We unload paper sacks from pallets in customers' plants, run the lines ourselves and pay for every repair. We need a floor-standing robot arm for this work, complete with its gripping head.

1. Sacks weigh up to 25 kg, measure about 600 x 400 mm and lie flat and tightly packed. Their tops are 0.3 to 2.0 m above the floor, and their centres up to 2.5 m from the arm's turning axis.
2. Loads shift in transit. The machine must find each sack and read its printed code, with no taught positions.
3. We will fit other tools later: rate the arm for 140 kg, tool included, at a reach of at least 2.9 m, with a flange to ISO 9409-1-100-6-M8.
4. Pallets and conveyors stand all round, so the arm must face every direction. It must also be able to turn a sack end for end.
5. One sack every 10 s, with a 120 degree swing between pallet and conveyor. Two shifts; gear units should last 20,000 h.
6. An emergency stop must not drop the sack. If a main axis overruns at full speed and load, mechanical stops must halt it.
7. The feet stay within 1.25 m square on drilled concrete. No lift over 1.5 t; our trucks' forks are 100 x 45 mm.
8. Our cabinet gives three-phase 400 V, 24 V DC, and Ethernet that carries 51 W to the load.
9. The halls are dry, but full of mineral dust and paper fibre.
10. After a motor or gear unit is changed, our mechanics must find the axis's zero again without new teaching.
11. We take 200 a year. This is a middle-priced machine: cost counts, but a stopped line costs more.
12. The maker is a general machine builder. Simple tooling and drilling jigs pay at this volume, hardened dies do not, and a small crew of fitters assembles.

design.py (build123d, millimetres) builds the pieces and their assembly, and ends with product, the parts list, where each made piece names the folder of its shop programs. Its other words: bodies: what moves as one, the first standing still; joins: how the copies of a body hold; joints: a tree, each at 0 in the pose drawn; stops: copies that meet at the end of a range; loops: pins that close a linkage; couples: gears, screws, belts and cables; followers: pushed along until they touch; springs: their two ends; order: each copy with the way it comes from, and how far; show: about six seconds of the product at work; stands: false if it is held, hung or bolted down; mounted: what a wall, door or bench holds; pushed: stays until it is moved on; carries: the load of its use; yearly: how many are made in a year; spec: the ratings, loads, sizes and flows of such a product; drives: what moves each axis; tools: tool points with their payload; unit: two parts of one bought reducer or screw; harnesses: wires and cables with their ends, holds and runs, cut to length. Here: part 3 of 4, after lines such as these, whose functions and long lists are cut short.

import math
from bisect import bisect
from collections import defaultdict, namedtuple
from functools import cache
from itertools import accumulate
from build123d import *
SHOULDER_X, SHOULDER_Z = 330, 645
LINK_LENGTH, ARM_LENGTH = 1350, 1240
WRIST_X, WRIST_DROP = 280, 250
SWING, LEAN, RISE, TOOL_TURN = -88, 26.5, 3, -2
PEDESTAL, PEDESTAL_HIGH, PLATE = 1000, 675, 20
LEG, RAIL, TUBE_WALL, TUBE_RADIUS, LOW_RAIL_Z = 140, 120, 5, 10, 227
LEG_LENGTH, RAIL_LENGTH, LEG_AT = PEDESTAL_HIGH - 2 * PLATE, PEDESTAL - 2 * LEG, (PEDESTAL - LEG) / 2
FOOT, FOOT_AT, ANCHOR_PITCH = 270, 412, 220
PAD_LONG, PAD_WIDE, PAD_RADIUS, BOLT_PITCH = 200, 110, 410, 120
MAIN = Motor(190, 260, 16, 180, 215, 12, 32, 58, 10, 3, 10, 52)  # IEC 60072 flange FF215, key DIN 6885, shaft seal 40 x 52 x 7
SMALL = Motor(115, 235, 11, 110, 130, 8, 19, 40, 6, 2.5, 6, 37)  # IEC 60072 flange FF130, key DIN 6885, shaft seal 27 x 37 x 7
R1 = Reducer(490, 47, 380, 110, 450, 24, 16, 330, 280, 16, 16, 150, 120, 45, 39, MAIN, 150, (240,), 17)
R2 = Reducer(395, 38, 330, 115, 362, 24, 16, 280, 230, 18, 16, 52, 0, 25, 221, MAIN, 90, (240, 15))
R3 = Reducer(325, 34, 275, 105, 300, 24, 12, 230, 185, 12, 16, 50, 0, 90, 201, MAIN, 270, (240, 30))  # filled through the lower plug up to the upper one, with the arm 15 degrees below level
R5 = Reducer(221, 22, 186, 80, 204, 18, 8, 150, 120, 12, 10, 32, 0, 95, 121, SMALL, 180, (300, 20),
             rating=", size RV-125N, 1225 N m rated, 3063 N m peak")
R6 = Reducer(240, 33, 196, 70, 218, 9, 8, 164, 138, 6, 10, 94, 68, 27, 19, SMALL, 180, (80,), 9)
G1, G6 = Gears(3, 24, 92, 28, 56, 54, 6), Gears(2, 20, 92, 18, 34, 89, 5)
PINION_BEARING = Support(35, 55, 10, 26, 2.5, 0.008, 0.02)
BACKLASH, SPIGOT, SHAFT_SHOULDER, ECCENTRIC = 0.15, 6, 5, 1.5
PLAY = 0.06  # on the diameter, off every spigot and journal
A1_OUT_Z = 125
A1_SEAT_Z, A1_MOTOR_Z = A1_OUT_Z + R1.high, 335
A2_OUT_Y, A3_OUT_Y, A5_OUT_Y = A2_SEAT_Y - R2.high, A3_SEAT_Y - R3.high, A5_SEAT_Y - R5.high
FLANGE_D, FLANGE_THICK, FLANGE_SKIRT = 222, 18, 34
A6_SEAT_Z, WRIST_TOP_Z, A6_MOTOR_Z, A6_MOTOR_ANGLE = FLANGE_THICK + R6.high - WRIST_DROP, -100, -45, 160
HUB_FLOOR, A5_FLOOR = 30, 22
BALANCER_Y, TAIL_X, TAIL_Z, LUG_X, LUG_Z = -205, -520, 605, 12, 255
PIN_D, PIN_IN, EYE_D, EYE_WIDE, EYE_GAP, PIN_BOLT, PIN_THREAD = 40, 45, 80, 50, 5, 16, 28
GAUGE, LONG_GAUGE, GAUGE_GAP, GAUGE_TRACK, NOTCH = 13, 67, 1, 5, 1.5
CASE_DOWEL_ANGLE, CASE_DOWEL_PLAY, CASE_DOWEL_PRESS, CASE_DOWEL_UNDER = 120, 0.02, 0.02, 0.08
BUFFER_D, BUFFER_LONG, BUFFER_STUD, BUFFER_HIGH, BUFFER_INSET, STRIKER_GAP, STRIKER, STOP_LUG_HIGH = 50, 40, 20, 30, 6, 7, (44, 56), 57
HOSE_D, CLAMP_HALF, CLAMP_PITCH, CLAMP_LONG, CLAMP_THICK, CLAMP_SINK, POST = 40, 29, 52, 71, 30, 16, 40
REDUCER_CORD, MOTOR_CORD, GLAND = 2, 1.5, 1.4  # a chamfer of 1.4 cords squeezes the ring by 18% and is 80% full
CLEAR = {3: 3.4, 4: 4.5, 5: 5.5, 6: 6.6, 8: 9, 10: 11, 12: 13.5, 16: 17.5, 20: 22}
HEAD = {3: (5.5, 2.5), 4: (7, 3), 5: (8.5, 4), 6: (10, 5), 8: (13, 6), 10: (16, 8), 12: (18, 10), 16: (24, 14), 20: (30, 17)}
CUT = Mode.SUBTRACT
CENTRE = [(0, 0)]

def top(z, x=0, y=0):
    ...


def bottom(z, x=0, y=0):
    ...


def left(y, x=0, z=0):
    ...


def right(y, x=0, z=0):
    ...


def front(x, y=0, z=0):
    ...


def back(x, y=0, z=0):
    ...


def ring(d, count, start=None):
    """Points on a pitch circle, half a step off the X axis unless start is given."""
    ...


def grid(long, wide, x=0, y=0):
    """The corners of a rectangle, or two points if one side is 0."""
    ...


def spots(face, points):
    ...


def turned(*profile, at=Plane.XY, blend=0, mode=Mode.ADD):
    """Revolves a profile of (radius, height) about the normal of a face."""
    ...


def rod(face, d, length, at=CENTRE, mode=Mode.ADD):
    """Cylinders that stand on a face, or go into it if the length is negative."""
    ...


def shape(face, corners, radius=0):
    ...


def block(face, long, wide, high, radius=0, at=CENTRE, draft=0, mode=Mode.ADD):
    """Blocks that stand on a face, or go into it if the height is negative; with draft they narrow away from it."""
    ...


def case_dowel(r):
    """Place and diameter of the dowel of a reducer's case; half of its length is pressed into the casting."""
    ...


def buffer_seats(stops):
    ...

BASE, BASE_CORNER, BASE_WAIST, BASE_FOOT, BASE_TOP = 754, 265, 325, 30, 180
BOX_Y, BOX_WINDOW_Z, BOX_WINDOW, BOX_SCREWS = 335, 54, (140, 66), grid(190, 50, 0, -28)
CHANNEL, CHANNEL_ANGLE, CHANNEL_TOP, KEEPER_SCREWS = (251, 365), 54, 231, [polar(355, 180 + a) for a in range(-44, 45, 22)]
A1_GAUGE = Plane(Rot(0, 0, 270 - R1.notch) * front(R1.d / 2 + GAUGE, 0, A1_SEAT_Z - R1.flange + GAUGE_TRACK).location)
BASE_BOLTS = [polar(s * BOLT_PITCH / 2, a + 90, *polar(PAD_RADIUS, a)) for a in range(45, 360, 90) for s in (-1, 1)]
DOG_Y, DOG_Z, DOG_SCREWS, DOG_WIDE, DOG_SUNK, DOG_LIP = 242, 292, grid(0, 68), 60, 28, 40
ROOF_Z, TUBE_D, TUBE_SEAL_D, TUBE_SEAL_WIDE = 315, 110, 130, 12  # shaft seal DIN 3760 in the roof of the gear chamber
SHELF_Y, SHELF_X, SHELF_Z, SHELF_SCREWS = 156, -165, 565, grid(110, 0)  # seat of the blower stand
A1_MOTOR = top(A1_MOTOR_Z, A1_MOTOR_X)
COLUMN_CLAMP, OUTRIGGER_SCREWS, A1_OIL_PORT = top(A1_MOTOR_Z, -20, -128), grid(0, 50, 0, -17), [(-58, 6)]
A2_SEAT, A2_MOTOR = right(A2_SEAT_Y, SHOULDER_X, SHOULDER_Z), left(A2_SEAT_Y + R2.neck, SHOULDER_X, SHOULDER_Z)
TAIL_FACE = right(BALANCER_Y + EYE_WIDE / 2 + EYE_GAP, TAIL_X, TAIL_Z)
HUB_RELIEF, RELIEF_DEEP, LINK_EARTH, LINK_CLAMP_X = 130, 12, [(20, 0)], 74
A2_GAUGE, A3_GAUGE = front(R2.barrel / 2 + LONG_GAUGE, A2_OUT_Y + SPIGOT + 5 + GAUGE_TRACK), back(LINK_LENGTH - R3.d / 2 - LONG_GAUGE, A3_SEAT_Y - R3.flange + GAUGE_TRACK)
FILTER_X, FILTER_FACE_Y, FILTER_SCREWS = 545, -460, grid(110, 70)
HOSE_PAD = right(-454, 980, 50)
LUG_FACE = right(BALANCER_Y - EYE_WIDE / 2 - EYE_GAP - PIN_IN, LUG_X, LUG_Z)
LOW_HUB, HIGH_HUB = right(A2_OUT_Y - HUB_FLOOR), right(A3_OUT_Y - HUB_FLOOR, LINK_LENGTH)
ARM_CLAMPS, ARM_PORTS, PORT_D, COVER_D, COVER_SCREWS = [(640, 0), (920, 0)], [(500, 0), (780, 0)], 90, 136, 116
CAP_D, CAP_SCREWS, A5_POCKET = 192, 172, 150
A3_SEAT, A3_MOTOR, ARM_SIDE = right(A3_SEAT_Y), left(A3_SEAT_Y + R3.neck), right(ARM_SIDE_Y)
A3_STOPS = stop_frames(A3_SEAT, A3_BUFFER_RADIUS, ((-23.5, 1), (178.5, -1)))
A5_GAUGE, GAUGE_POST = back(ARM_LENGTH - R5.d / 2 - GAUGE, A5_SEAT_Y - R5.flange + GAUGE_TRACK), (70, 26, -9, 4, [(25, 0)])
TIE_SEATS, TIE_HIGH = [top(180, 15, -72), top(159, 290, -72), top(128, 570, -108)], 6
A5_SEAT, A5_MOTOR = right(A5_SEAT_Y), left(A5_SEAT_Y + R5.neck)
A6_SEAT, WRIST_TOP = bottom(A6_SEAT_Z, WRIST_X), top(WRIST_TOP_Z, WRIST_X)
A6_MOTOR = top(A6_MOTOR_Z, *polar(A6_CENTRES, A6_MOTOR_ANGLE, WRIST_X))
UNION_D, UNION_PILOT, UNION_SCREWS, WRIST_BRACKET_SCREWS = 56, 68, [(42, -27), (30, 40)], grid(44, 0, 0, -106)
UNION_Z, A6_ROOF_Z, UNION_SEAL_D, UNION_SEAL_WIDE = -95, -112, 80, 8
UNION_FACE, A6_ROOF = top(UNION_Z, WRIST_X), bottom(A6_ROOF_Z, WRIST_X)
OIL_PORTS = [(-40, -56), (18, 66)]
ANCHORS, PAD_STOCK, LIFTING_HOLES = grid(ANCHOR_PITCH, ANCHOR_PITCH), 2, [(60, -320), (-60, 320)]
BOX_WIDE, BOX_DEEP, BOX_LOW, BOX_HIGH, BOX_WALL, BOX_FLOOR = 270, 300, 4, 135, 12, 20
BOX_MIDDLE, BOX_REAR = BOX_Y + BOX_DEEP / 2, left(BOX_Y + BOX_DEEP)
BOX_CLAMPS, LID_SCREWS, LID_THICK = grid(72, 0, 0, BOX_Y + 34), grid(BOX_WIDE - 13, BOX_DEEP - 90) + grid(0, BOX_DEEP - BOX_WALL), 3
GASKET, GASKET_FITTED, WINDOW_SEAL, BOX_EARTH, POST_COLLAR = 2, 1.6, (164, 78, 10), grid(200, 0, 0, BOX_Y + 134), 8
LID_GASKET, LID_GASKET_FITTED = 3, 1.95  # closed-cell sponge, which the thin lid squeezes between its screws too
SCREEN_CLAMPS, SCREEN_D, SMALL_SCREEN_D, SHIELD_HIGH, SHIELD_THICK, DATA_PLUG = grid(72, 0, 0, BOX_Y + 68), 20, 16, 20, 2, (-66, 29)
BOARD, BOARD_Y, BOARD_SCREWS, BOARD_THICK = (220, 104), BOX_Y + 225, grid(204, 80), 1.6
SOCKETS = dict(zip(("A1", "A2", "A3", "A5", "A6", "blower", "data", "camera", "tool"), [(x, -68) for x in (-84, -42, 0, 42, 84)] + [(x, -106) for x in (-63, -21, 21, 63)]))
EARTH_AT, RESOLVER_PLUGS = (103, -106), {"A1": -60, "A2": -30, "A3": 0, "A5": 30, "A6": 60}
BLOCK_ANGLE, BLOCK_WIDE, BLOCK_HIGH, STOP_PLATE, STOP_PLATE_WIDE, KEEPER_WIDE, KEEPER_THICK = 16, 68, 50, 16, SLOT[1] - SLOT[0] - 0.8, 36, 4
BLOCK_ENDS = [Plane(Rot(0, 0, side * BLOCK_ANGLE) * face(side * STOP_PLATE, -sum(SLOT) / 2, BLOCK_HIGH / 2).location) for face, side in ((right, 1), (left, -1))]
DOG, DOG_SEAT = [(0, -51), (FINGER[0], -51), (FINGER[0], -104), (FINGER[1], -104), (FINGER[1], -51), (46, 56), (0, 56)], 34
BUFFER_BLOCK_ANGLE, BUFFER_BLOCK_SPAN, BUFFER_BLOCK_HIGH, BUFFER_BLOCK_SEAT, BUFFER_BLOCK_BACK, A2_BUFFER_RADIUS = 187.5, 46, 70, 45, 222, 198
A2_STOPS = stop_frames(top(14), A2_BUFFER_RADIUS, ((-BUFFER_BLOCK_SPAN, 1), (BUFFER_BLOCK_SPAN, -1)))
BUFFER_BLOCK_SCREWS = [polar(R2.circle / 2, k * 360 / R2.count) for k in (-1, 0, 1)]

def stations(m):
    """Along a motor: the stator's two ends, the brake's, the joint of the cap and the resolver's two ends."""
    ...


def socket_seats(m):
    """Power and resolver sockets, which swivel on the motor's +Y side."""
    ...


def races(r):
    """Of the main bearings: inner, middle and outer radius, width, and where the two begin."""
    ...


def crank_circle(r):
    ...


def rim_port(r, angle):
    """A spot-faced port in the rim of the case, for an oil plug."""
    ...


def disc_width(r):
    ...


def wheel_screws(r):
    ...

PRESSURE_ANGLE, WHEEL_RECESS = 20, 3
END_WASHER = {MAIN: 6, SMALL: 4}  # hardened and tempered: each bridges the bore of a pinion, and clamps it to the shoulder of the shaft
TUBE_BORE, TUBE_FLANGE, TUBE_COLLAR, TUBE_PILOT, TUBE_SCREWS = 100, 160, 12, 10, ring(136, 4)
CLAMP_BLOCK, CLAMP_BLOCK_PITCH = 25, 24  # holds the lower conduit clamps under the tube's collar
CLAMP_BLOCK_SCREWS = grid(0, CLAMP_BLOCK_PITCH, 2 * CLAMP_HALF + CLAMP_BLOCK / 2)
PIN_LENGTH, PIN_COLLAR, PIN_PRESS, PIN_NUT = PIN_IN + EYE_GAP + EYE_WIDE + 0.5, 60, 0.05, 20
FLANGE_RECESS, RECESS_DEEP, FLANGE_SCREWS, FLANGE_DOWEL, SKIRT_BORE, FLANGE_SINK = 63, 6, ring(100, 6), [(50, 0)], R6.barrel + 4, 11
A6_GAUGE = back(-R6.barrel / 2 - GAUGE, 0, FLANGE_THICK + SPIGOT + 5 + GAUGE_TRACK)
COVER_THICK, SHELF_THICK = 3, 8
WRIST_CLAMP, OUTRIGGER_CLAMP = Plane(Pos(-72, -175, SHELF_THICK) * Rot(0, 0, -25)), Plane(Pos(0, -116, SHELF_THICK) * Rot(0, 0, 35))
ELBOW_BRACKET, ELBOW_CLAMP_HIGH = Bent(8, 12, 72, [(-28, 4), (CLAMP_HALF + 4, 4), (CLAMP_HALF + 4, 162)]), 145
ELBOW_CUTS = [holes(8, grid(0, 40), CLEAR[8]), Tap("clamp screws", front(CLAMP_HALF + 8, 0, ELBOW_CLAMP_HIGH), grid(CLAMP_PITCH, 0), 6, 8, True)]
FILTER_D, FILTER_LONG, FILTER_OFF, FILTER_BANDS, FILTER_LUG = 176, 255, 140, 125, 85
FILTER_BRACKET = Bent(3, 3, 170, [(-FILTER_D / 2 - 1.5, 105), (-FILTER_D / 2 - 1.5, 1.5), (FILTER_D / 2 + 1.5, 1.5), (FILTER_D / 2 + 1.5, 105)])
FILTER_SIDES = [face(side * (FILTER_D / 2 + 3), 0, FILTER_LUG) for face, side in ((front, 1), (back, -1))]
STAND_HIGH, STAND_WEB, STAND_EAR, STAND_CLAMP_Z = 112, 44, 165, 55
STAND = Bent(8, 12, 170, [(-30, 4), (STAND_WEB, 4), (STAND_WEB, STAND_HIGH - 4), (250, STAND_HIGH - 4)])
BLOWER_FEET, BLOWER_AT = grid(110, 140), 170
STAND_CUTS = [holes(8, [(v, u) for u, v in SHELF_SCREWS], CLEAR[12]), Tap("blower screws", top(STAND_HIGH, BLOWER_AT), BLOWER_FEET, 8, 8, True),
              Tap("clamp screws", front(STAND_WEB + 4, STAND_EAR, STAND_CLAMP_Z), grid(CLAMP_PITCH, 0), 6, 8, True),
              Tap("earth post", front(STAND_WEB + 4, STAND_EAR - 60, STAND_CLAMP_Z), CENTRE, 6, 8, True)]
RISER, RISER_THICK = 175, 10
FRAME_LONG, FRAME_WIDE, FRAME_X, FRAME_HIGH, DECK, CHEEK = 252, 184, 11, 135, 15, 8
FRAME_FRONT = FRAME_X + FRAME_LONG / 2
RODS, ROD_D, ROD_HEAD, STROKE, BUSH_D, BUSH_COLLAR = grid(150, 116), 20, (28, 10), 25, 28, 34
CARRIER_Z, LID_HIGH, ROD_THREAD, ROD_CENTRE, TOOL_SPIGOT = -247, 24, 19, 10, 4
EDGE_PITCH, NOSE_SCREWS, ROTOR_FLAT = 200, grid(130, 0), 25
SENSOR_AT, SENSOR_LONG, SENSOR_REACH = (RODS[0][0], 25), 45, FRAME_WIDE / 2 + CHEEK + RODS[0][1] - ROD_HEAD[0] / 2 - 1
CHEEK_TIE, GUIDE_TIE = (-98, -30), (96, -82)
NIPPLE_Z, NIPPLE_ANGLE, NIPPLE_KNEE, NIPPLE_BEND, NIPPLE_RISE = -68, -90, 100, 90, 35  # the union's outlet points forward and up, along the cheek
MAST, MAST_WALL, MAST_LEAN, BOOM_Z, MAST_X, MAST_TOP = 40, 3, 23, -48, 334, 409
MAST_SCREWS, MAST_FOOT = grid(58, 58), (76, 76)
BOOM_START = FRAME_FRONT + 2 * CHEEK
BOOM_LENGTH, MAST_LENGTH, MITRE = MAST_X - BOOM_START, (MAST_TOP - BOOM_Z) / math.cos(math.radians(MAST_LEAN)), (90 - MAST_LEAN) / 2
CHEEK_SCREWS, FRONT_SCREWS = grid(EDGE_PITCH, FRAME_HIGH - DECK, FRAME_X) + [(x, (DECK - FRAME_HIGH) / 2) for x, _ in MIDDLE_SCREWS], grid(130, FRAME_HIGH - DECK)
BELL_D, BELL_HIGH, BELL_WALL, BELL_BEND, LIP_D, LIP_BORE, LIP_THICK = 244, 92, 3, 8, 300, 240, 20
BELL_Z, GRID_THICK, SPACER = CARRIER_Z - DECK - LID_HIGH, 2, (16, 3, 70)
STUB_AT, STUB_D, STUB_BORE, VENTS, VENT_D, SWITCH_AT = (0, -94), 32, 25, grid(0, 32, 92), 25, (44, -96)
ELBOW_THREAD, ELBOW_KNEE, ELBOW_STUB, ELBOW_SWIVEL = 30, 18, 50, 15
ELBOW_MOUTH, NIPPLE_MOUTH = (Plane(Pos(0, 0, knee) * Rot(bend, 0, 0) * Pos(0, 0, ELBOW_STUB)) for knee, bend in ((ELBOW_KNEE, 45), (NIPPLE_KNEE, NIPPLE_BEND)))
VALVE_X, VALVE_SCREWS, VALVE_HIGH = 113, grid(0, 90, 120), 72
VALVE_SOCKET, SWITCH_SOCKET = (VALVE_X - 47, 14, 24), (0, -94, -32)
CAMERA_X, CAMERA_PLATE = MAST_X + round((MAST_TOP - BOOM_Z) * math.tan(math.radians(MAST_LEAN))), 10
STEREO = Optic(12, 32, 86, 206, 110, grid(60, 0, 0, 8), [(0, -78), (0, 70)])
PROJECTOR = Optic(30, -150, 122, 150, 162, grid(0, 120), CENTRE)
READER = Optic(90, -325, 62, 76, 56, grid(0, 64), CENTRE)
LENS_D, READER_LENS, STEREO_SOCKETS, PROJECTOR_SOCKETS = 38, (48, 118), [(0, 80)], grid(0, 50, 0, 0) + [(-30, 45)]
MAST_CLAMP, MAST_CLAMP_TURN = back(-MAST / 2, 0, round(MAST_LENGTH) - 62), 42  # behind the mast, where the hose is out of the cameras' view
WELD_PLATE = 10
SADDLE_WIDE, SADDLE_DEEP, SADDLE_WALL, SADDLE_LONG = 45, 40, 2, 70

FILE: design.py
def optic(o, sockets):
    """A camera or projector that looks down through the plate."""
    with BuildPart() as unit:
        block(Plane.XY, o.long, o.wide, o.high, 8)
        chamfer(unit.edges().group_by(Axis.Z)[-1], 3)
        rod(Plane.XY, LENS_D, -12, o.lenses)
        rod(top(o.high), 14, 10, sockets)
        rod(Plane.XY, 6, 12, o.screws, CUT)
        if o is READER:
            rod(Plane.XY, READER_LENS[0] - 4, -READER_LENS[1])
            for z in (-30, -62, -98):  # focus and aperture rings
                rod(top(z), READER_LENS[0], -20)
        if o is PROJECTOR:
            block(front(o.long / 2, -30, o.high - 16), 68, 14, -4, 2, mode=CUT)  # air outlet
            block(top(0, o.long / 2 - 26, -o.wide / 2 - 2), 36, 10, 88, 3)  # mounting rail
        if o is STEREO:
            block(top(o.high, 6, -70), 56, 56, 66, 5, draft=5)  # interface box
    return unit.part


# Other bought units
BLOWER_AXIS, BLOWER_INLET, BLOWER_SOCKET = 175, (112, -142, 190), (-25, 60, 277)
UNION_PORT, UNION_SOCKETS, ROTOR_END, ROTOR_SOCKETS = (14, -62, 32), [(-25, -34, 18), (-25, -34, 40)], -98, grid(26, 0)
UNION_STEM = [(35, -40), (44, -120), (35, -170)]  # diameter and lower end of each step
FILTER_IN, FILTER_OUT = (0, -FILTER_LONG / 2 - 30, FILTER_OFF), (-128, 130, 135)


def make_blower():
    """Side-channel blower on its foot; the motor points to +X."""
    axis = back(0, 0, BLOWER_AXIS)
    with BuildPart() as blower:
        turned((0, 88), (120, 88), (172, 92), (172, 192), (112, 204), (84, 190), (48, 190), (40, 212), (0, 212), at=axis, blend=9)
        turned((160, 134), (180, 134), (180, 148), (160, 148), at=axis)  # joint of the casing's halves
        rod(axis.offset(126), 16, 30, ring(352, 8))
        with BuildSketch(axis.offset(186)):  # ribs of the cover
            with PolarLocations(76, 12):
                Rectangle(68, 5)
        extrude(amount=15)
        with Locations(left(0, -112, BLOWER_AXIS + 186).location * Rot(0, 90, 0)):  # lifting eye
            Torus(14, 4)
        turned((0, -150), (72, -150), (88, -134), (88, -70), (76, -70), (76, 90), (0, 90), at=axis, blend=3)
        with BuildSketch(axis.offset(-70)):  # cooling fins
            with PolarLocations(80, 24, 7.5):
                Rectangle(14, 4)
        extrude(amount=150)
        block(top(BLOWER_AXIS + 70, -25), 96, 96, 52, 8)  # terminal box
        rod(Pos(BLOWER_SOCKET) * left(0).location, 24, -12)
        rod(front(-95, *BLOWER_INLET[1:]), 76, 170)  # inlet silencer
        rod(front(BLOWER_INLET[0], *BLOWER_INLET[1:]), STUB_D, -40)
        block(Plane.XY, 140, 164, 8, 8)
        block(Plane.XY, 120, 96, BLOWER_AXIS - 55, 8)
        rod(Plane.XY, CLEAR[8], 8, BLOWER_FEET, CUT)
    return blower.part


def make_filter():
    """In the frame of its bracket: the canister lies along Y."""
    axis, r, half = left(0, 0, FILTER_OFF), FILTER_D / 2 - 2, FILTER_LONG / 2
    with BuildPart() as canister:
        turned((0, -half), (r + 5, -half), (r + 5, 26 - half), (r, 32 - half), (r, half - 22), (r - 22, half), (0, half), at=axis, blend=3)
        block(top(FILTER_LUG - 12), FILTER_D, 24, 24, 0, grid(0, FILTER_BANDS))
        rod(right(-half, 0, FILTER_OFF), STUB_D, 30)
        block(top(FILTER_OUT[2] - 24, FILTER_OUT[0] + 30, 20), 108, 44, 48, 12)
        rod(left(40, FILTER_OUT[0], FILTER_OUT[2]), STUB_D, FILTER_OUT[1] - 40)
        for face in FILTER_SIDES:
            rod(face, 6, -17, grid(FILTER_BANDS, 0), CUT)
    return canister.part


def make_filter_band():
    with BuildPart() as band:
        turned((FILTER_D / 2 - 2, -10), (FILTER_D / 2, -10), (FILTER_D / 2, 10), (FILTER_D / 2 - 2, 10), at=left(0, 0, FILTER_OFF))
        split(bisect_by=top(FILTER_LUG + 12))
    return band.part


def eye():
    rod(left(-EYE_WIDE / 2), EYE_D, EYE_WIDE)
    rod(left(-EYE_WIDE / 2), PIN_D, EYE_WIDE, mode=CUT)


def make_balancer_barrel():
    with BuildPart() as barrel:
        turned((0, 30), (22, 30), (22, 62), (48, 80), (48, 520), (18, 520), (18, 490), (36, 490), (36, 100), (0, 100), at=front(0))
        for x in (160, 300):  # diaphragm accumulators
            turned((0, 42), (18, 42), (18, 60), (60, 76), (60, 160), (30, 184), (0, 184), at=right(0, x), blend=6)
        eye()
    return barrel.part


def make_balancer_rod():
    with BuildPart() as piston:
        turned((0, 30), (17.95, 30), (17.95, 440), (35.95, 440), (35.95, 475), (0, 475), at=back(0))
        eye()
    return piston.part


def make_union_stator():
    """Its stem runs down inside the rotor: a bearing, sixteen slip rings at a pitch of 5, a second bearing and the vacuum seal."""
    (_, upper), (_, lower), (_, end) = UNION_STEM
    with BuildPart() as stator:
        block(top(0, 2), 70, 60, 54, 10)
        rod(Plane.XY, 70, 6)
        block(top(0, 26, 6.5), 64, 83, 6, 10)
        rod(Plane.XY, UNION_PILOT - PLAY, -4)
        rod(Plane.XY, UNION_D, -10)
        rod(right(-24, UNION_PORT[0], UNION_PORT[2]), STUB_D, -UNION_PORT[1] - 24)
        for x, y, z in UNION_SOCKETS:
            rod(right(-22, x, z), 14, -y - 22)
        for (d, low), high in zip(UNION_STEM, (0, upper, lower)):
            rod(top(low), d, high - low)
        turned((0, end), (STUB_BORE / 2, end), (STUB_BORE / 2, 18), (23, 18), (23, 44), (0, 44), mode=CUT)
        rod(right(0, UNION_PORT[0], UNION_PORT[2]), STUB_BORE, -UNION_PORT[1], mode=CUT)
        rod(Plane.XY, CLEAR[5], 6, UNION_SCREWS, CUT)
    return stator.part


def make_union_rotor():
    z, ((journal, upper), (rings, lower), (_, end)) = WRIST_DROP + UNION_Z, UNION_STEM
    with BuildPart() as rotor:
        turned((0, ROTOR_END), (UNION_D / 2 - 1, ROTOR_END), (UNION_D / 2, ROTOR_END + 1), (UNION_D / 2, z - 10.5),
               (STUB_BORE / 2 + 2, z - 10.5), (STUB_BORE / 2 + 2, NIPPLE_Z - 17), (0, NIPPLE_Z - 17))
        rod(top(z), journal + 0.1, end - 1, mode=CUT)
        rod(top(z + upper + 0.1), rings + 4, lower - upper - 0.2, mode=CUT)
        extrude(shape(right(0, -ROTOR_FLAT), [(-5, ROTOR_END), (0, ROTOR_END), (0, TOOL_SPIGOT + 1), (-5, TOOL_SPIGOT + 6)]), UNION_D / 2, both=True, mode=CUT)  # drive flat
        rod(Plane(Rot(0, 0, NIPPLE_ANGLE) * front(5, 0, NIPPLE_Z).location), ELBOW_THREAD, 30, mode=CUT)
    return rotor.part


def make_hose_cuff():
    with BuildPart() as cuff:
        turned((STUB_D / 2, 0), (HOSE_D / 2, 0), (HOSE_D / 2, -6), (HOSE_D / 2 + 1, -6), (HOSE_D / 2 + 1, -18), (HOSE_D / 2, -18), (HOSE_D / 2, -24), (STUB_D / 2, -24))
        rod(left(-10, HOSE_D / 2 + 4, -12), 10, 20)
    return cuff.part


def make_release_valve():
    with BuildPart() as valve:
        block(top(0, VALVE_X), 46, 110, VALVE_HIGH, 4)
        rod(front(VALVE_X + 23, 0, VALVE_HIGH / 2), 50, 4)  # silencer
        with BuildSketch(front(VALVE_X + 27, 0, VALVE_HIGH / 2)):
            with PolarLocations(15, 8):
                SlotOverall(16, 4.5)
        extrude(amount=-6, mode=CUT)
        block(top(0, VALVE_X - 24), 30, 68, 44, 4)
        rod(back(*VALVE_SOCKET), 14, -8)
        rod(Plane.XY, CLEAR[6], VALVE_HIGH, VALVE_SCREWS, CUT)
        rod(Plane.XY, VENT_D, 20, VENTS, CUT)
    return valve.part


def make_vacuum_switch():
    """On a swivelling elbow, so that it hangs beside the bell."""
    with BuildPart() as switch:
        rod(Plane.XY, 10, -10)
        block(top(0, 0, -24), 18, 66, 14, 8)
        rod(top(0, 0, -46), 16, -42)
        block(top(-40, 0, -72), 42, 76, -42, 4)
        rod(Pos(SWITCH_SOCKET), 12, -8)
    return switch.part


def make_proximity_switch():
    with BuildPart() as switch:
        rod(top(-SENSOR_REACH), 12, SENSOR_LONG)
        with BuildSketch():  # lock nut
            RegularPolygon(8.5, 6, major_radius=False)
        extrude(amount=4)
    return switch.part


def make_tie_mount():
    with BuildPart() as mount:
        block(Plane.XY, 16, 16, TIE_HIGH, 2)
        block(top(2), 8, 16, 2, mode=CUT)
        rod(Plane.XY, 6, -12)
    return mount.part


def make_buffer():
    with BuildPart() as buffer:
        turned((0, -BUFFER_STUD), (5, -BUFFER_STUD), (5, 0), (BUFFER_D / 2, 0), (BUFFER_D / 2, BUFFER_LONG - 4), (BUFFER_D / 2 - 4, BUFFER_LONG), (0, BUFFER_LONG))
    return buffer.part


def gauge(reach):
    """A mastering cartridge under its cap, with the pin drawn back."""
    tip = GAUGE_GAP - reach
    with BuildPart() as cartridge:
        turned((0, tip), (1.5, tip + 1.5), (1.5, tip + 3), (4, tip + 3), (4, 0), (7, 0), (7, 11), (6, 12), (0, 12))
    return cartridge.part


def bearing_ring(b, inner):
    """One ring of a ball bearing; the balls are drawn as a band on the inner one."""
    middle, side = (b.bore + b.d) / 4, -1 if inner else 1
    seat, land, low, high, crest = (b.bore if inner else b.d) / 2, middle + 2.5 * side, 0.3 * b.wide - 0.02 * side, 0.7 * b.wide + 0.02 * side, middle + 3.2 + 0.02 * side
    with BuildPart() as race:
        turned((seat, 0), (land, 0), (land, low), (crest, low), (crest, high), (land, high), (land, b.wide), (seat, b.wide))
    return race.part


def o_ring(bore, cord):
    with BuildPart() as part:
        Torus((bore + cord) / 2, cord / 2)
    return part.part


def screw(d, length):
    """ISO 4762."""
    with BuildPart() as part:
        turned((0, -length), (d / 2, -length), (d / 2, 0), (HEAD[d][0] / 2, 0), (HEAD[d][0] / 2, 0.9 * d), (HEAD[d][0] / 2 - 0.1 * d, d), (0, d))
        with BuildSketch(top(d)):
            RegularPolygon(HEAD[d][1] / 2, 6, major_radius=False)
        extrude(amount=-0.55 * d, mode=CUT)
    return part.part


def nut(d, across, high):
    with BuildPart() as part:
        with BuildSketch():
            RegularPolygon(across / 2, 6, major_radius=False)
            Circle(d / 2, mode=CUT)
        extrude(amount=high)
    return part.part


def dowel(d, length):
    with BuildPart() as part:
        rod(Plane.XY, d, length)
        chamfer(part.edges().filter_by(GeomType.CIRCLE), d / 10)
    return part.part


FLIP = Rot(180, 0, 0)
AT_BASE = Pos(0, 0, PEDESTAL_HIGH + PLATE)
AT_COLUMN = AT_BASE * Rot(0, 0, SWING)
AT_LINK = AT_COLUMN * Pos(SHOULDER_X, 0, SHOULDER_Z) * Rot(0, -90 - LEAN, 0)
AT_ARM = AT_LINK * Pos(LINK_LENGTH, 0, 0) * Rot(0, 90 + LEAN - RISE, 0)
AT_WRIST = AT_ARM * Pos(ARM_LENGTH, 0, 0) * Rot(0, RISE, 0)
AT_TOOL = AT_WRIST * Pos(WRIST_X, 0, -WRIST_DROP) * Rot(0, 0, TOOL_TURN)

PLACES, BODIES, JOINS, ORDER = defaultdict(list), defaultdict(list), [], []
UNITS, PLUGS, CLAMPS = {}, {}, {}


def on(frame, face):
    return frame * face.location


def point(frame, x=0, y=0, z=0):
    return [round(v, 3) for v in (frame * Pos(x, y, z)).position]


def way(frame, x=0, y=0, z=1):
    return [round(v, 6) for v in ((frame * Pos(x, y, z)).position - frame.position).normalized()]


def facing(frame, direction):
    """The frame turned about its Z until its X points that way."""
    return frame * Rot(0, 0, math.degrees(math.atan2(*(Vector(direction).dot(Vector(way(frame, *axis))) for axis in ((0, 1, 0), (1, 0, 0))))))


def copies(piece, body_name, *places):
    names = [f"{piece}-{len(PLACES[piece]) + k + 1}" for k in range(len(places))]
    PLACES[piece] += places
    BODIES[body_name] += names
    return names


def put(steps, piece, body_name, *places, came=None, travel=150):
    """One step of the assembly; the copies come along their own Z unless a way is given."""
    names = copies(piece, body_name, *places)
    steps.append({"put": names, "from": came or way(places[0]), "travel": travel})
    return names


def screws(steps, d, length, body_name, face, at=CENTRE, travel=0):
    return put(steps, f"Screw M{d}x{length}", body_name, *spots(face, at), travel=travel or length + 5)


def put_group(steps, name, group, came, travel):
    ORDER.append({"group": name, "steps": group})
    steps.append({"put": ["@" + name], "from": came, "travel": travel})


def join(kind, firsts, seconds):
    JOINS.extend([a, b, kind] for a, b in zip(firsts, seconds * len(firsts)))


def seal(steps, bore, cord, body_name, face, travel=30):
    """An O-ring in the chamfer of a pilot."""
    put(steps, f"O-ring {bore}x{cord}", body_name, face * Pos(0, 0, -0.4 * cord), travel=travel)


def fit_reducer(steps, axis, r, casting, seat, out, case_body, carrier_body, length, gears=None, mesh=0, spared=()):
    """seat and out: the faces that case and carrier are screwed to. spared: the holes that get longer screws later."""
    carrier, (_, _, _, _, rear, ahead), turning = out * Pos(0, 0, r.high) * FLIP, races(r), axis + (" input" if gears else " rotor")
    middle, shaft = carrier * Pos(0, 0, ahead - disc_width(r)), seat * Rot(0, 0, mesh)
    unit = [*copies(f"{axis} reducer case", case_body, seat), *copies(f"{axis} main bearing", case_body, seat * Pos(0, 0, rear), seat * Pos(0, 0, ahead)),
            *copies(f"{axis} lip seal", case_body, seat), *copies(f"{axis} carrier", carrier_body, carrier), *copies(f"{axis} cycloid disc", carrier_body, middle, middle * FLIP),
            *copies(f"{axis} crankshaft", carrier_body, *spots(carrier, ring(crank_circle(r), 3, 0))), *copies(f"{axis} input bearing", carrier_body, carrier),
            *copies(f"{axis} input gear", turning, shaft)]
    group = [{"put": unit, "from": way(seat), "travel": 200}]
    for piece, angle in zip(("Oil plug", "Oil level plug" if r is R2 else "Oil plug"), r.ports):
        put(group, piece, case_body, on(seat, rim_port(r, angle)), travel=30)
    if gears:
        face = shaft * Pos(0, 0, WHEEL_RECESS - r.neck) * FLIP
        put(group, f"{axis} wheel", turning, face)
        screws(group, gears.screw, gears.width + 7, turning, face * Pos(0, 0, gears.width), wheel_screws(r))
    at, d, long = case_dowel(r)
    join("press", put(steps, f"Dowel {d}x{long}", case_body, seat * Pos(*at[0], -long / 2) * Rot(0, 0, CASE_DOWEL_ANGLE), travel=40), [casting])
    seal(steps, r.barrel, REDUCER_CORD, case_body, seat, 220)
    put_group(steps, f"{axis} reducer", group, way(seat), 220)
    screws(steps, r.screw, length, case_body, seat * Pos(0, 0, r.flange - r.sink), [p for k, p in enumerate(ring(r.circle, r.count)) if k not in spared])


def fit_motor(steps, axis, m, face, body_name, side, mouths, gears=None, mesh=0, thread=14):
    """side: where its sockets stand; mouths: the ways they open; thread: how far its screws go in."""
    size, shaft = "Main" if m is MAIN else "Wrist", face * Rot(0, 0, mesh) * FLIP
    case = facing(face * FLIP, side) * Rot(0, 0, -90)
    sockets = [facing(case * seat, mouth) for seat, mouth in zip(socket_seats(m), mouths)]
    fixed = [copies(f"{size} motor {part}", body_name, case)[0] for part in ("stator", "housing", "brake", "resolver", "cap", "lip seal")]
    fixed += copies(f"{size} motor bearing", body_name, case * Pos(0, 0, -6), case * Pos(0, 0, stations(m)[4]))
    names, rotor = copies(f"{size} motor socket", body_name, *sockets), copies(f"{size} motor rotor", f"{axis} rotor", shaft)
    UNITS[axis], PLUGS[axis] = [fixed[0], rotor[0]], list(zip(names, sockets))
    seal(steps, m.pilot, MOTOR_CORD, body_name, face, 400 if gears else 300)
    group = [{"put": fixed + names + rotor, "from": way(face), "travel": 300}]
    if gears:
        end = shaft * Pos(0, 0, SHAFT_SHOULDER + gears.pinion_length)
        if gears is G6:
            pinion_unit, at = [], end * FLIP * Pos(0, 0, PINION_BEARING.at)
            gear, inner = put(pinion_unit, "A6 pinion", "A6 rotor", end * FLIP), copies("Pinion bearing inner ring", "A6 rotor", at)
            for k in (2, 1):
                put(pinion_unit, "Support ring", "A6 rotor", at * Pos(0, 0, -k * PINION_BEARING.ring), travel=100)
            pinion_unit.append({"put": inner + copies("Pinion bearing outer ring", body_name, at), "from": way(at), "travel": 100})
            join("press", inner, gear)
            put_group(group, "A6 pinion with bearing", pinion_unit, way(end), 150)
        else:
            put(group, f"{axis} pinion", f"{axis} rotor", end * FLIP, came=way(end))
        put(group, "End washer" if m is MAIN else "Small end washer", f"{axis} rotor", end)
        screws(group, m.end_screw, 25 if m is MAIN else 70, f"{axis} rotor", end * Pos(0, 0, END_WASHER[m]))
        put_group(steps, f"{axis} motor", group, way(face), 400)
    else:
        steps += group
    screws(steps, m.screw, m.flange + thread, body_name, face * Pos(0, 0, m.flange), ring(m.circle, 4))


def fit_clamp(body_name, face, length, *names, post=False, travel=0, half="Clamp half", group=None):
    """One clamp for each name, stacked. The lowest half goes on now, the rest once the cables lie in it; in a group it is closed on the cables before it is mounted."""
    now, later = (group, group) if group else (ORDER, CLOSING)
    if post:
        put(ORDER, "Clamp post", body_name, face, travel=60)
        face = face * Pos(0, 0, POST)
    for k, name in enumerate(names):
        CLAMPS[name] = put(later if k else now, half, body_name, face, travel=travel or 40)[0], face * Pos(0, 0, CLAMP_HALF)
        face = face * Pos(0, 0, 2 * CLAMP_HALF)
        put(later, half, body_name, face * FLIP, came=way(face), travel=travel or 40)
    screws(later, 6, length, body_name, face * Pos(0, 0, -CLAMP_SINK), grid(CLAMP_PITCH, 0), travel or length + CLAMP_SINK + 5)


UP, DOWN, CLOSING = [0, 0, 1], [0, 0, -1], []
AHEAD, LEFT, RIGHT = (way(AT_COLUMN, *v) for v in ((1, 0, 0), (0, 1, 0), (0, -1, 0)))

# Pedestal: MAG fillet welds
quarters = [Rot(0, 0, 90 * k) for k in range(4)]
feet = put(ORDER, "Foot plate", "base", *[q * Pos(FOOT_AT, FOOT_AT) for q in quarters])
legs = put(ORDER, "Leg", "base", *[q * Pos(LEG_AT, LEG_AT, PLATE) for q in quarters])
join("weld", legs, feet)
for height in (LOW_RAIL_Z, PEDESTAL_HIGH - PLATE - RAIL / 2):
    rails = put(ORDER, "Rail", "base", *[on(q, front(-RAIL_LENGTH / 2, LEG_AT, height)) for q in quarters], came=UP, travel=600)
    join("weld", rails, legs)
    join("weld", rails, legs[1:] + legs[:1])
deck = put(ORDER, "Top plate", "base", Pos(0, 0, PEDESTAL_HIGH - PLATE))
pads = put(ORDER, "Pad", "base", *[q * Rot(0, 0, 45) * Pos(PAD_RADIUS, 0, PEDESTAL_HIGH) for q in quarters])
join("weld", legs + rails + pads, deck)  # both edges of each upper rail, from leg to leg: they take the pads' lift off the legs' corners
for piece, pad, at in zip(("Locating pin", "Diamond pin"), pads[::2], PLACES["Pad"][::2]):
    join("press", put(ORDER, piece, "base", at), [pad])
anchor_places = [at for foot in PLACES["Foot plate"] for at in spots(foot, ANCHORS)]
anchors = put(ORDER, "Floor anchor", "base", *anchor_places)
put(ORDER, "Anchor washer", "base", *[at * Pos(0, 0, PLATE) for at in anchor_places], travel=60)
put(ORDER, "Anchor nut", "base", *[at * Pos(0, 0, PLATE + 3) for at in anchor_places], travel=60)

# A1: column, reducer and base are screwed together from below
turret = []
put(turret, "Column", "column", AT_COLUMN)
join("press", put(turret, "Shaft seal", "column", on(AT_COLUMN, top(ROOF_Z + 2)), came=DOWN), ["Column-1"])
fit_reducer(turret, "A1", R1, "Column-1", on(AT_COLUMN, bottom(A1_SEAT_Z)), on(AT_BASE, top(A1_OUT_Z)), "column", "base", 55, G1)
foot_unit, slider, stop_track = [], [], AT_BASE * Pos(0, 0, BASE_TOP)
put(foot_unit, "Base", "base", AT_BASE)
put(slider, "Stop block", "stop block", stop_track)
for face in BLOCK_ENDS:
    join("glue", put(slider, "Stop plate", "stop block", on(stop_track, face)), ["Stop block-1"])
put_group(foot_unit, "sliding stop", slider, UP, 100)
put(foot_unit, "Stop keeper", "base", on(AT_BASE, top(CHANNEL_TOP)))
screws(foot_unit, 6, 16, "base", on(AT_BASE, top(CHANNEL_TOP + KEEPER_THICK)), KEEPER_SCREWS)
put_group(turret, "base with stop", foot_unit, DOWN, 300)
screws(turret, R1.out_screw, 55, "base", on(AT_BASE, bottom(A1_OUT_Z - HUB_FLOOR)), ring(R1.out_circle, R1.out_count))
seal(turret, R1.hollow, REDUCER_CORD, "base", on(AT_BASE, bottom(A1_OUT_Z)), 200)
put(turret, "Cable tube", "base", on(AT_BASE, top(A1_OUT_Z)), came=DOWN, travel=400)
screws(turret, 5, 20, "base", on(AT_BASE, bottom(A1_OUT_Z - TUBE_COLLAR)), TUBE_SCREWS)
put_group(ORDER, "turret", turret, UP, 200)
put(ORDER, "Base washer", "base", *spots(on(AT_BASE, top(BASE_FOOT)), BASE_BOLTS), travel=60)
screws(ORDER, 20, 100, "base", on(AT_BASE, top(BASE_FOOT + 3)), BASE_BOLTS)
under_deck = [at * FLIP for at in spots(top(PEDESTAL_HIGH - PLATE), BASE_BOLTS)]
put(ORDER, "Base washer", "base", *under_deck, travel=60)
put(ORDER, "Base nut", "base", *[at * Pos(0, 0, 3) for at in under_deck], travel=60)
put(ORDER, "Stop dog", "column", AT_COLUMN * Pos(0, DOG_Y, DOG_Z), came=LEFT)
screws(ORDER, 20, 65, "column", on(AT_COLUMN, left(DOG_Y + DOG_SEAT, 0, DOG_Z)), DOG_SCREWS)
put(ORDER, "Oil plug", "column", *spots(on(AT_COLUMN, COLUMN_CLAMP), A1_OIL_PORT), travel=30)
put(ORDER, "Outrigger", "column", on(AT_COLUMN, COLUMN_CLAMP))
screws(ORDER, 8, 20, "column", on(AT_COLUMN, COLUMN_CLAMP.offset(SHELF_THICK)), OUTRIGGER_SCREWS)
fit_motor(ORDER, "A1", MAIN, on(AT_COLUMN, A1_MOTOR), "column", RIGHT, (AHEAD, AHEAD), G1, 180 / G1.pinion)

# Junction box
put(ORDER, "Junction box", "base", AT_BASE, came=[0, 1, 0])
screws(ORDER, 8, 25, "base", on(AT_BASE, left(BOX_Y + BOX_WALL, 0, BOX_WINDOW_Z)), BOX_SCREWS)
ORDER[-1] = {"put": ORDER[-1]["put"], "path": [[0, 40, 0], [0, 0, BOX_HIGH]]}
put(ORDER, "Resolver board", "base", on(AT_BASE, top(BOX_FLOOR, 0, BOARD_Y)))
at_board = on(AT_BASE, top(BOX_FLOOR + BOARD_THICK, 0, BOARD_Y))
put(ORDER, "Shield spacer", "base", *spots(at_board, BOARD_SCREWS))
put(ORDER, "Board shield", "base", at_board * Pos(0, 0, SHIELD_HIGH))
screws(ORDER, 4, 30, "base", at_board * Pos(0, 0, SHIELD_HIGH + SHIELD_THICK), BOARD_SCREWS, BOX_HIGH)
panel = dict(zip(SOCKETS, put(ORDER, "Panel socket", "base", *spots(on(AT_BASE, BOX_REAR), SOCKETS.values()))))
put(ORDER, "Earth stud", "base", on(AT_BASE, BOX_REAR) * Pos(*EARTH_AT))
put(ORDER, "Earth post", "base", *spots(on(AT_BASE, top(BOX_FLOOR)), BOX_EARTH))
join("glue", put(ORDER, "Window seal", "base", on(AT_BASE, left(BOX_Y + BOX_WALL, 0, BOX_FLOOR + CLAMP_HALF)), came=UP), ["Junction box-1"])

# A2, link arm and counterbalance
fit_reducer(ORDER, "A2", R2, "Column-1", on(AT_COLUMN, A2_SEAT), on(AT_LINK, left(A2_OUT_Y)), "column", "link", 65, spared=(11, 12, 13))
at_buffer_block, buffer_unit = on(AT_COLUMN, A2_SEAT.offset(R2.flange)) * Rot(0, 0, BUFFER_BLOCK_ANGLE), []
put(buffer_unit, "Buffer block", "column", at_buffer_block)
for face in buffer_seats(A2_STOPS):
    put(buffer_unit, "Buffer", "column", on(at_buffer_block, face), travel=30)
put_group(ORDER, "A2 buffers", buffer_unit, RIGHT, 150)
screws(ORDER, R2.screw, 110, "column", at_buffer_block * Pos(0, 0, BUFFER_BLOCK_SEAT), BUFFER_BLOCK_SCREWS)
fit_motor(ORDER, "A2", MAIN, on(AT_COLUMN, A2_MOTOR), "column", UP, [way(AT_COLUMN, -2, 1, 0)] * 2)
tail_pin, lug_pin, link_unit = on(AT_COLUMN, TAIL_FACE.offset(-PIN_IN)), on(AT_LINK, LUG_FACE) * FLIP, []
join("press", put(ORDER, "Balancer pin", "column", tail_pin), ["Column-1"])
put(link_unit, "Link arm", "link", AT_LINK)
join("press", put(link_unit, "Balancer pin", "link", lug_pin), ["Link arm-1"])
tail_eye, lug_eye = Vector(point(AT_COLUMN, TAIL_X, BALANCER_Y, TAIL_Z)), Vector(point(AT_LINK, LUG_X, BALANCER_Y, LUG_Z))
stroke_way = (lug_eye - tail_eye).normalized()
barrel_at, rod_at = (Plane(at, stroke_way, stroke_way.cross(Vector(LEFT))).location for at in (tail_eye, lug_eye))
link_unit.append({"put": copies("Balancer barrel", "balancer barrel", barrel_at) + copies("Balancer rod", "balancer rod", rod_at), "from": LEFT, "travel": 400})
put(link_unit, "Pin washer", "link", lug_pin * Pos(0, 0, PIN_LENGTH))
put(link_unit, "Pin nut", "link", on(AT_LINK, LUG_FACE))
screws(link_unit, PIN_BOLT, 130, "link", lug_pin * Pos(0, 0, PIN_LENGTH + 3))
put_group(ORDER, "link arm", link_unit, RIGHT, 300)
screws(ORDER, R2.out_screw, 55, "link", on(AT_LINK, LOW_HUB), ring(R2.out_circle, R2.out_count))
put(ORDER, "Pin washer", "column", tail_pin * Pos(0, 0, PIN_LENGTH))
screws(ORDER, PIN_BOLT, 130, "column", tail_pin * Pos(0, 0, PIN_LENGTH + 3))

# A3 and arm
arm_unit = []
put(arm_unit, "Arm", "arm", AT_ARM)
fit_reducer(arm_unit, "A3", R3, "Arm-1", on(AT_ARM, A3_SEAT), on(AT_LINK, left(A3_OUT_Y, LINK_LENGTH)), "arm", "link", 55)
fit_motor(arm_unit, "A3", MAIN, on(AT_ARM, A3_MOTOR), "arm", way(AT_ARM, -1, 0, 0), (RIGHT, DOWN), thread=19)
for face in buffer_seats(A3_STOPS):
    put(arm_unit, "Buffer", "arm", on(AT_ARM, face), travel=30)
put(arm_unit, "Arm cover", "arm", *spots(on(AT_ARM, ARM_SIDE), ARM_PORTS))
screws(arm_unit, 6, 12, "arm", on(AT_ARM, ARM_SIDE.offset(COVER_THICK)), [(x + u, v) for x, _ in ARM_PORTS for u, v in ring(COVER_SCREWS, 4)])
put_group(ORDER, "arm", arm_unit, LEFT, 300)
screws(ORDER, R3.out_screw, 55, "link", on(AT_LINK, HIGH_HUB), ring(R3.out_circle, R3.out_count))

# Wrist
wrist_unit = []
put(wrist_unit, "Swing frame", "wrist", AT_WRIST)
join("press", put(wrist_unit, "Small shaft seal", "wrist", on(AT_WRIST, top(A6_ROOF_Z, WRIST_X)), came=DOWN), ["Swing frame-1"])
put(wrist_unit, "Oil plug", "wrist", *spots(on(AT_WRIST, WRIST_TOP), OIL_PORTS), travel=30)

fit_reducer(wrist_unit, "A6", R6, "Swing frame-1", on(AT_WRIST, A6_SEAT), AT_TOOL * Pos(0, 0, FLANGE_THICK), "wrist", "tool", 40, G6, -A6_MOTOR_ANGLE)
fit_reducer(wrist_unit, "A5", R5, "Swing frame-1", on(AT_WRIST, A5_SEAT), on(AT_ARM, left(A5_OUT_Y, ARM_LENGTH)), "wrist", "arm", 35)
fit_motor(wrist_unit, "A5", SMALL, on(AT_WRIST, A5_MOTOR), "wrist", UP, (RIGHT, RIGHT))
fit_motor(wrist_unit, "A6", SMALL, on(AT_WRIST, A6_MOTOR), "wrist", RIGHT, [way(AT_WRIST, 1, 0, -2)] * 2, G6, A6_MOTOR_ANGLE + 180 / G6.pinion)  # its plugs lean away from the A5 hub, for the fitter's hand
seal(wrist_unit, R6.hollow, REDUCER_CORD, "tool", on(AT_TOOL, bottom(FLANGE_THICK)))
join("press", put(wrist_unit, "Union tube", "tool", on(AT_TOOL, top(FLANGE_THICK)), came=DOWN), ["A6 carrier-1"])
put(wrist_unit, "Tool flange", "tool", AT_TOOL, came=DOWN)
screws(wrist_unit, R6.out_screw, 20, "tool", on(AT_TOOL, bottom(FLANGE_SINK)), ring(R6.out_circle, R6.out_count))
join("press", put(wrist_unit, "Flange dowel", "tool", AT_TOOL * Pos(*FLANGE_DOWEL[0], -10), came=DOWN), ["Tool flange-1"])
put_group(ORDER, "wrist", wrist_unit, LEFT, 300)
at_wrist_screws = on(AT_ARM, right(A5_OUT_Y - A5_FLOOR, ARM_LENGTH))
put(ORDER, "Hardened washer", "arm", *spots(at_wrist_screws, ring(R5.out_circle, R5.out_count)), travel=60)  # 49 kN a screw give 224 MPa on the casting, and the joint holds 5290 N m
screws(ORDER, R5.out_screw, 40, "arm", at_wrist_screws * Pos(0, 0, 2), ring(R5.out_circle, R5.out_count))
put(ORDER, "Wrist cap", "arm", on(AT_ARM, ARM_SIDE) * Pos(ARM_LENGTH, 0))
screws(ORDER, 6, 12, "arm", on(AT_ARM, ARM_SIDE) * Pos(ARM_LENGTH, 0, COVER_THICK), ring(CAP_SCREWS, 4))
at_union, at_shelf = on(AT_WRIST, UNION_FACE), on(AT_WRIST, WRIST_TOP)
ORDER.append({"put": copies("Union stator", "wrist", at_union) + copies("Union rotor", "tool", AT_TOOL), "from": UP, "travel": 600})
screws(ORDER, 5, 16, "wrist", at_union * Pos(0, 0, 6), UNION_SCREWS)
for piece, owner, frame, face in (("Zeroing gauge", "base", AT_BASE, A1_GAUGE), ("Long zeroing gauge", "link", AT_LINK, A2_GAUGE), ("Long zeroing gauge", "link", AT_LINK, A3_GAUGE),
                                  ("Zeroing gauge", "arm", AT_ARM, A5_GAUGE), ("Zeroing gauge", "tool", AT_TOOL, A6_GAUGE)):
    put(ORDER, piece, owner, on(frame, face), travel=80)

# Tool frame and suction head
put(ORDER, "Tool plate", "tool", AT_TOOL * Pos(0, 0, -DECK), came=DOWN)
screws(ORDER, 8, 30, "tool", on(AT_TOOL, bottom(-DECK)), FLANGE_SCREWS)
head_unit, guide_top, at_carrier, at_bell = [], on(AT_TOOL, top(DECK - FRAME_HIGH)), on(AT_TOOL, top(CARRIER_Z)), on(AT_TOOL, bottom(BELL_Z - GASKET_FITTED - BELL_WALL))
guide_plate = put(head_unit, "Guide plate", "tool", AT_TOOL * Pos(0, 0, -FRAME_HIGH))
join("press", put(head_unit, "Guide bush", "tool", *spots(guide_top, RODS)), guide_plate)
at_guide_tie = on(AT_TOOL, bottom(-FRAME_HIGH)) * Pos(*GUIDE_TIE)
guide_tie = put(head_unit, "Tie mount", "tool", at_guide_tie, travel=30)
put(head_unit, "Guide rod", "head", *spots(at_carrier, RODS), travel=250)
springs = put(head_unit, "Spring", "head", *spots(at_carrier, RODS), came=DOWN)
carrier_unit, lid_unit, lid_top = [], [], on(AT_TOOL, top(BELL_Z + LID_HIGH))
put(carrier_unit, "Carrier plate", "head", at_carrier * Pos(0, 0, -DECK))
put(carrier_unit, "Release valve", "head", at_carrier)
screws(carrier_unit, 6, 80, "head", at_carrier * Pos(0, 0, VALVE_HIGH), VALVE_SCREWS)
put_group(head_unit, "carrier", carrier_unit, DOWN, 150)
put(lid_unit, "Bell lid", "head", on(AT_TOOL, top(BELL_Z)))
at_stub = lid_top * Pos(*STUB_AT) * Rot(0, 0, ELBOW_SWIVEL)
put(lid_unit, "Hose elbow", "head", at_stub)
put(lid_unit, "Vacuum switch", "head", lid_top * Pos(*SWITCH_AT))
put_group(head_unit, "bell lid", lid_unit, DOWN, 150)
put(head_unit, "Bell gasket", "head", on(AT_TOOL, top(BELL_Z - GASKET)), came=DOWN)
put(head_unit, "Gasket washer", "head", *spots(on(AT_TOOL, bottom(BELL_Z)), RODS))
put(head_unit, "Bell", "head", at_bell)
put(head_unit, "Grid spacer", "head", *spots(at_bell, RODS))
put(head_unit, "Grid", "head", at_bell * Pos(0, 0, SPACER[2]))
screws(head_unit, 8, 130, "head", at_bell * Pos(0, 0, SPACER[2] + GRID_THICK), RODS)
join("glue", put(head_unit, "Lip", "head", at_bell * Pos(0, 0, BELL_HIGH - BELL_WALL)), ["Bell-1"])
put_group(ORDER, "suction head", head_unit, DOWN, 200)
for side, low in ((RIGHT, -FRAME_WIDE / 2), (LEFT, FRAME_WIDE / 2 + CHEEK)):
    at_cheek = on(AT_TOOL, right(low, 0, -FRAME_HIGH / 2))
    put(ORDER, "Hose cheek" if side is RIGHT else "Cheek", "tool", at_cheek, came=way(AT_TOOL, 0, low, 0), travel=40)
    put(ORDER, "Screw M6x20", "tool", *[at * (Pos(0, 0, CHEEK) if side is RIGHT else FLIP) for at in spots(at_cheek, CHEEK_SCREWS)], travel=25)
at_nipple = on(AT_TOOL * Rot(0, 0, NIPPLE_ANGLE), front(UNION_D / 2, 0, NIPPLE_Z)) * Rot(0, 0, 90 + NIPPLE_RISE)
put(ORDER, "Hose nipple", "tool", at_nipple)
at_sensor, at_cheek_tie = spots(on(AT_TOOL, right(-FRAME_WIDE / 2 - CHEEK, 0, -FRAME_HIGH / 2)), [SENSOR_AT, CHEEK_TIE])
put(ORDER, "Proximity switch", "tool", at_sensor, travel=50)
cheek_tie = put(ORDER, "Tie mount", "tool", at_cheek_tie * Rot(0, 0, 90), travel=30)
at_nose = on(AT_TOOL, front(FRAME_FRONT, 0, -FRAME_HIGH / 2))
put(ORDER, "Front plate", "tool", at_nose)
screws(ORDER, 6, 20, "tool", at_nose * Pos(0, 0, CHEEK), FRONT_SCREWS)

# Mast: TIG welds
mast_unit, at_foot = [], on(AT_TOOL, front(FRAME_FRONT + CHEEK, 0, BOOM_Z))
at_mast, at_cameras = AT_TOOL * Pos(MAST_X, 0, BOOM_Z) * Rot(0, MAST_LEAN, 0), AT_TOOL * Pos(CAMERA_X, 0, MAST_TOP)
welded = [put(mast_unit, piece, "tool", at)[0] for piece, at in
          (("Mast foot", at_foot), ("Boom", AT_TOOL * Pos(BOOM_START, 0, BOOM_Z) * Rot(0, 90, 0)), ("Mast", at_mast), ("Camera plate", at_cameras))]
join("weld", welded[1:], welded[:-1])
saddle_x = MAST / 2 + SADDLE_WALL
at_saddle = at_mast * Pos(saddle_x, 0, MAST_LENGTH + saddle_x * math.tan(math.radians(MAST_LEAN)) - SADDLE_LONG) * Rot(0, 0, 90)
join("weld", welded[2:], put(mast_unit, "Mast saddle", "tool", at_saddle, came=way(at_foot)))
at_weld_plate = on(at_mast, MAST_CLAMP) * Rot(0, 0, 90 + MAST_CLAMP_TURN)
join("weld", put(mast_unit, "Weld plate", "tool", at_weld_plate), ["Mast-1"])
put_group(ORDER, "mast", mast_unit, way(at_foot), 200)
screws(ORDER, 6, 16, "tool", at_foot * Pos(0, 0, CHEEK), MAST_SCREWS)
for piece, o in (("Stereo camera", STEREO), ("Projector", PROJECTOR), ("Code camera", READER)):
    put(ORDER, piece, "tool", at_cameras * Pos(o.x, o.y, CAMERA_PLATE), travel=200)
    screws(ORDER, 6, 20, "tool", at_cameras * Pos(o.x, o.y) * FLIP, [(u, -v) for u, v in o.screws])

# Blower and filter
at_stand = on(AT_COLUMN, top(SHELF_Z, SHELF_X, SHELF_Y)) * Rot(0, 0, -90)
at_blower, at_filter = at_stand * Pos(BLOWER_AT, 0, STAND_HIGH), on(AT_LINK, right(FILTER_FACE_Y, FILTER_X)) * Rot(0, 0, -90)
put(ORDER, "Blower stand", "column", at_stand)
screws(ORDER, 12, 30, "column", on(AT_COLUMN, top(SHELF_Z + STAND.thick, SHELF_X, SHELF_Y)), SHELF_SCREWS)
put(ORDER, "Earth post", "column", on(at_stand, STAND_CUTS[3].face), travel=30)
put(ORDER, "Blower", "column", at_blower)
screws(ORDER, 8, 16, "column", at_blower * Pos(0, 0, 8), BLOWER_FEET)
put(ORDER, "Filter bracket", "link", at_filter)
screws(ORDER, 8, 12, "link", on(AT_LINK, right(FILTER_FACE_Y - FILTER_BRACKET.thick, FILTER_X)), FILTER_SCREWS)
ORDER.append({"put": copies("Filter", "link", at_filter) + copies("Filter band", "link", *spots(at_filter, grid(0, FILTER_BANDS))), "from": RIGHT, "travel": 200})
for side in FILTER_SIDES:
    screws(ORDER, 6, 12, "link", on(at_filter, side), grid(FILTER_BANDS, 0))

# Clamps, then the cables, then the lid
at_elbow = on(AT_LINK, HIGH_HUB) * Rot(0, 0, 90)
put(ORDER, "Elbow bracket", "link", at_elbow)
screws(ORDER, 8, 20, "link", at_elbow * Pos(0, 0, ELBOW_BRACKET.thick), ELBOW_CUTS[0].at)
put(ORDER, "Earth post", "link", *spots(on(AT_LINK, LOW_HUB), LINK_EARTH))
put(ORDER, "Wrist shelf", "wrist", at_shelf)
screws(ORDER, 6, 20, "wrist", at_shelf * Pos(0, 0, SHELF_THICK), WRIST_BRACKET_SCREWS)
MOUTHS = {"blower": ("Blower-1", "column", on(at_blower * Pos(BLOWER_INLET), front(0))),
          "filter in": ("Filter-1", "link", on(at_filter * Pos(FILTER_IN), right(0))), "filter out": ("Filter-1", "link", on(at_filter * Pos(FILTER_OUT), left(0))),
          "union": ("Union stator-1", "wrist", on(at_union * Pos(UNION_PORT), right(0))), "nipple": ("Hose nipple-1", "tool", on(at_nipple, NIPPLE_MOUTH)),
          "elbow": ("Hose elbow-1", "head", on(at_stub, ELBOW_MOUTH))}
for stub, owner, at in MOUTHS.values():
    join("clamp", put(ORDER, "Hose cuff", owner, at * Rot(0, 0, 90), travel=40), [stub])
for name, at, bared, half in zip(("column", "arm"), BOX_CLAMPS, SCREEN_CLAMPS, ("Small screen clamp half", "Screen clamp half")):
    fit_clamp("base", on(AT_BASE, top(BOX_FLOOR, *at)), 50, "box " + name, travel=BOX_HIGH)
    fit_clamp("base", on(AT_BASE, top(BOX_FLOOR, *bared)), 50, name + " screens", travel=BOX_HIGH, half=half)
fit_clamp("column", on(on(AT_COLUMN, COLUMN_CLAMP), OUTRIGGER_CLAMP), 90, "column", post=True)
at_ear = on(at_stand, STAND_CUTS[2].face)
put(ORDER, "Clamp post", "column", at_ear, travel=60)
put(ORDER, "Clamp riser", "column", at_ear * Pos(0, 0, POST), travel=60)
screws(ORDER, 6, 60, "column", at_ear * Pos(0, 0, POST + RISER_THICK), grid(CLAMP_PITCH, 0))
fit_clamp("column", at_ear * Pos(0, RISER, POST + RISER_THICK), 110, "stand arm", "stand")
collar_unit, under_collar = [], A1_OUT_Z - TUBE_COLLAR - CLAMP_THICK
at_collar = on(AT_BASE, back(2 * CLAMP_HALF, 0, under_collar + CLAMP_THICK / 2))
put(collar_unit, "Clamp block", "base", at_collar * Pos(0, 0, -CLAMP_BLOCK))
fit_clamp("base", at_collar, 110, "collar arm", "collar column", group=collar_unit)
put_group(CLOSING, "collar clamp", collar_unit, DOWN, 200)
screws(CLOSING, 6, 40, "base", on(AT_BASE, bottom(under_collar)), CLAMP_BLOCK_SCREWS)
fit_clamp("link", on(AT_LINK, LOW_HUB) * Pos(LINK_CLAMP_X, 0) * Rot(0, 0, 90), 90, "shoulder", post=True)
fit_clamp("link", on(at_elbow, back(CLAMP_HALF, 0, ELBOW_CLAMP_HIGH)), 50, "elbow")
fit_clamp("link", on(AT_LINK, HOSE_PAD) * Rot(0, 0, 90), 50, "link hose")
for name, at in zip(("rear", "front"), ARM_CLAMPS):
    fit_clamp("arm", on(AT_ARM, ARM_SIDE) * Pos(*at) * Rot(0, 0, 90), 110, name, name + " hose")
ties = put(ORDER, "Tie mount", "arm", *[on(AT_ARM, face) for face in TIE_SEATS], travel=30)
fit_clamp("tool", at_weld_plate * Pos(0, 0, WELD_PLATE), 50, "mast")
fit_clamp("wrist", on(at_shelf, WRIST_CLAMP), 50, "wrist")
ORDER += CLOSING
at_rim = on(AT_BASE, top(BOX_HIGH, 0, BOX_MIDDLE))
put(ORDER, "Lid gasket", "base", at_rim)
put(ORDER, "Box lid", "base", at_rim * Pos(0, 0, LID_GASKET_FITTED))
screws(ORDER, 6, 12, "base", at_rim * Pos(0, 0, LID_GASKET_FITTED + LID_THICK), LID_SCREWS)


# Wiring. The cabinet is left out: it holds the drives, the brake outputs, the blower's contactor and motor breaker, a 2 A fuse in each 24 V line,
# and the stop circuit, which cuts the drives and drops the brakes while the blower runs on to hold the sack.
#   400 V from the drives, 19 A each (48 A peak) to A1, A2, A3 and 6.5 A (16 A peak) to A5, A6: sockets A1 to A6, four single cores each
#   24 V, 1 A from each brake output: two more cores to the same plugs
#   400 V, 4.6 A from the contactor, and the thermal cut-out back to it: socket "blower"
#   24 V, 0.7 A and RS-485 to the resolver board: socket "data"; its J1 to J5 excite and read the five resolvers, read the Pt1000 in each winding and earth the screens
#   24 V, 0.8 A to the release valve, the vacuum switch and the proximity switch: socket "tool", through the slip rings of the union
#   Ethernet with 54 V, 1.1 A (IEEE 802.3bt type 3: 51 W at the load) to the projector, and from there to both cameras, 29 W in all: socket "camera", through the slip rings
#   Earth: a lead from the cabinet to the stud on the box; wires from there to column and link arm; the motors' earth cores serve arm and wrist
#   Screens: every signal cable has one; a lined clamp behind each conduit's end grips the bundle and bonds the bared braids to the box
# Through A1 both greased conduits stand along the axis, 667 mm free between the clamps under the cable tube and those on the riser; their bends under the base lie still.
# 185 degrees give 277 a metre. Power goes by loose fine-stranded cores, sleeved outside the conduit, so nothing is over 6.5 mm across, which bears 180 x 10 / 6.5 = 277
BRAKE_CORES, CUT_OUT_CORES, CORE = [("BRAKE+", "red", 1), ("BRAKE-", "blue", 1)], [("HOT1", "white", 0.1), ("HOT2", "red", 0.1)], "flex PTFE 600 V"
RESOLVER_CORES = [(net, colour, 0.04) for net, colour in zip(("R1", "R2", "S2", "S4", "S1", "S3", "TEMP", "GND", "SCREEN"), ("white", "brown", "green", "yellow", "grey", "pink", "red", "blue", "black"))]
POWER_PINS = (1, 2, 6, 3, 4, 5)  # M23 insert 5 + PE: U, V, W, the leading earth contact, then the pair
TOOL_CORES = [("VALVE", "brown", 0.65), ("VALVE_0V", "blue", 0.65), *[(f"{unit}_{net}", colour, 0.05) for unit in ("VACUUM", "TOUCH") for net, colour in (("24V", "brown"), ("0V", "blue"), ("OUT", "black"))]]
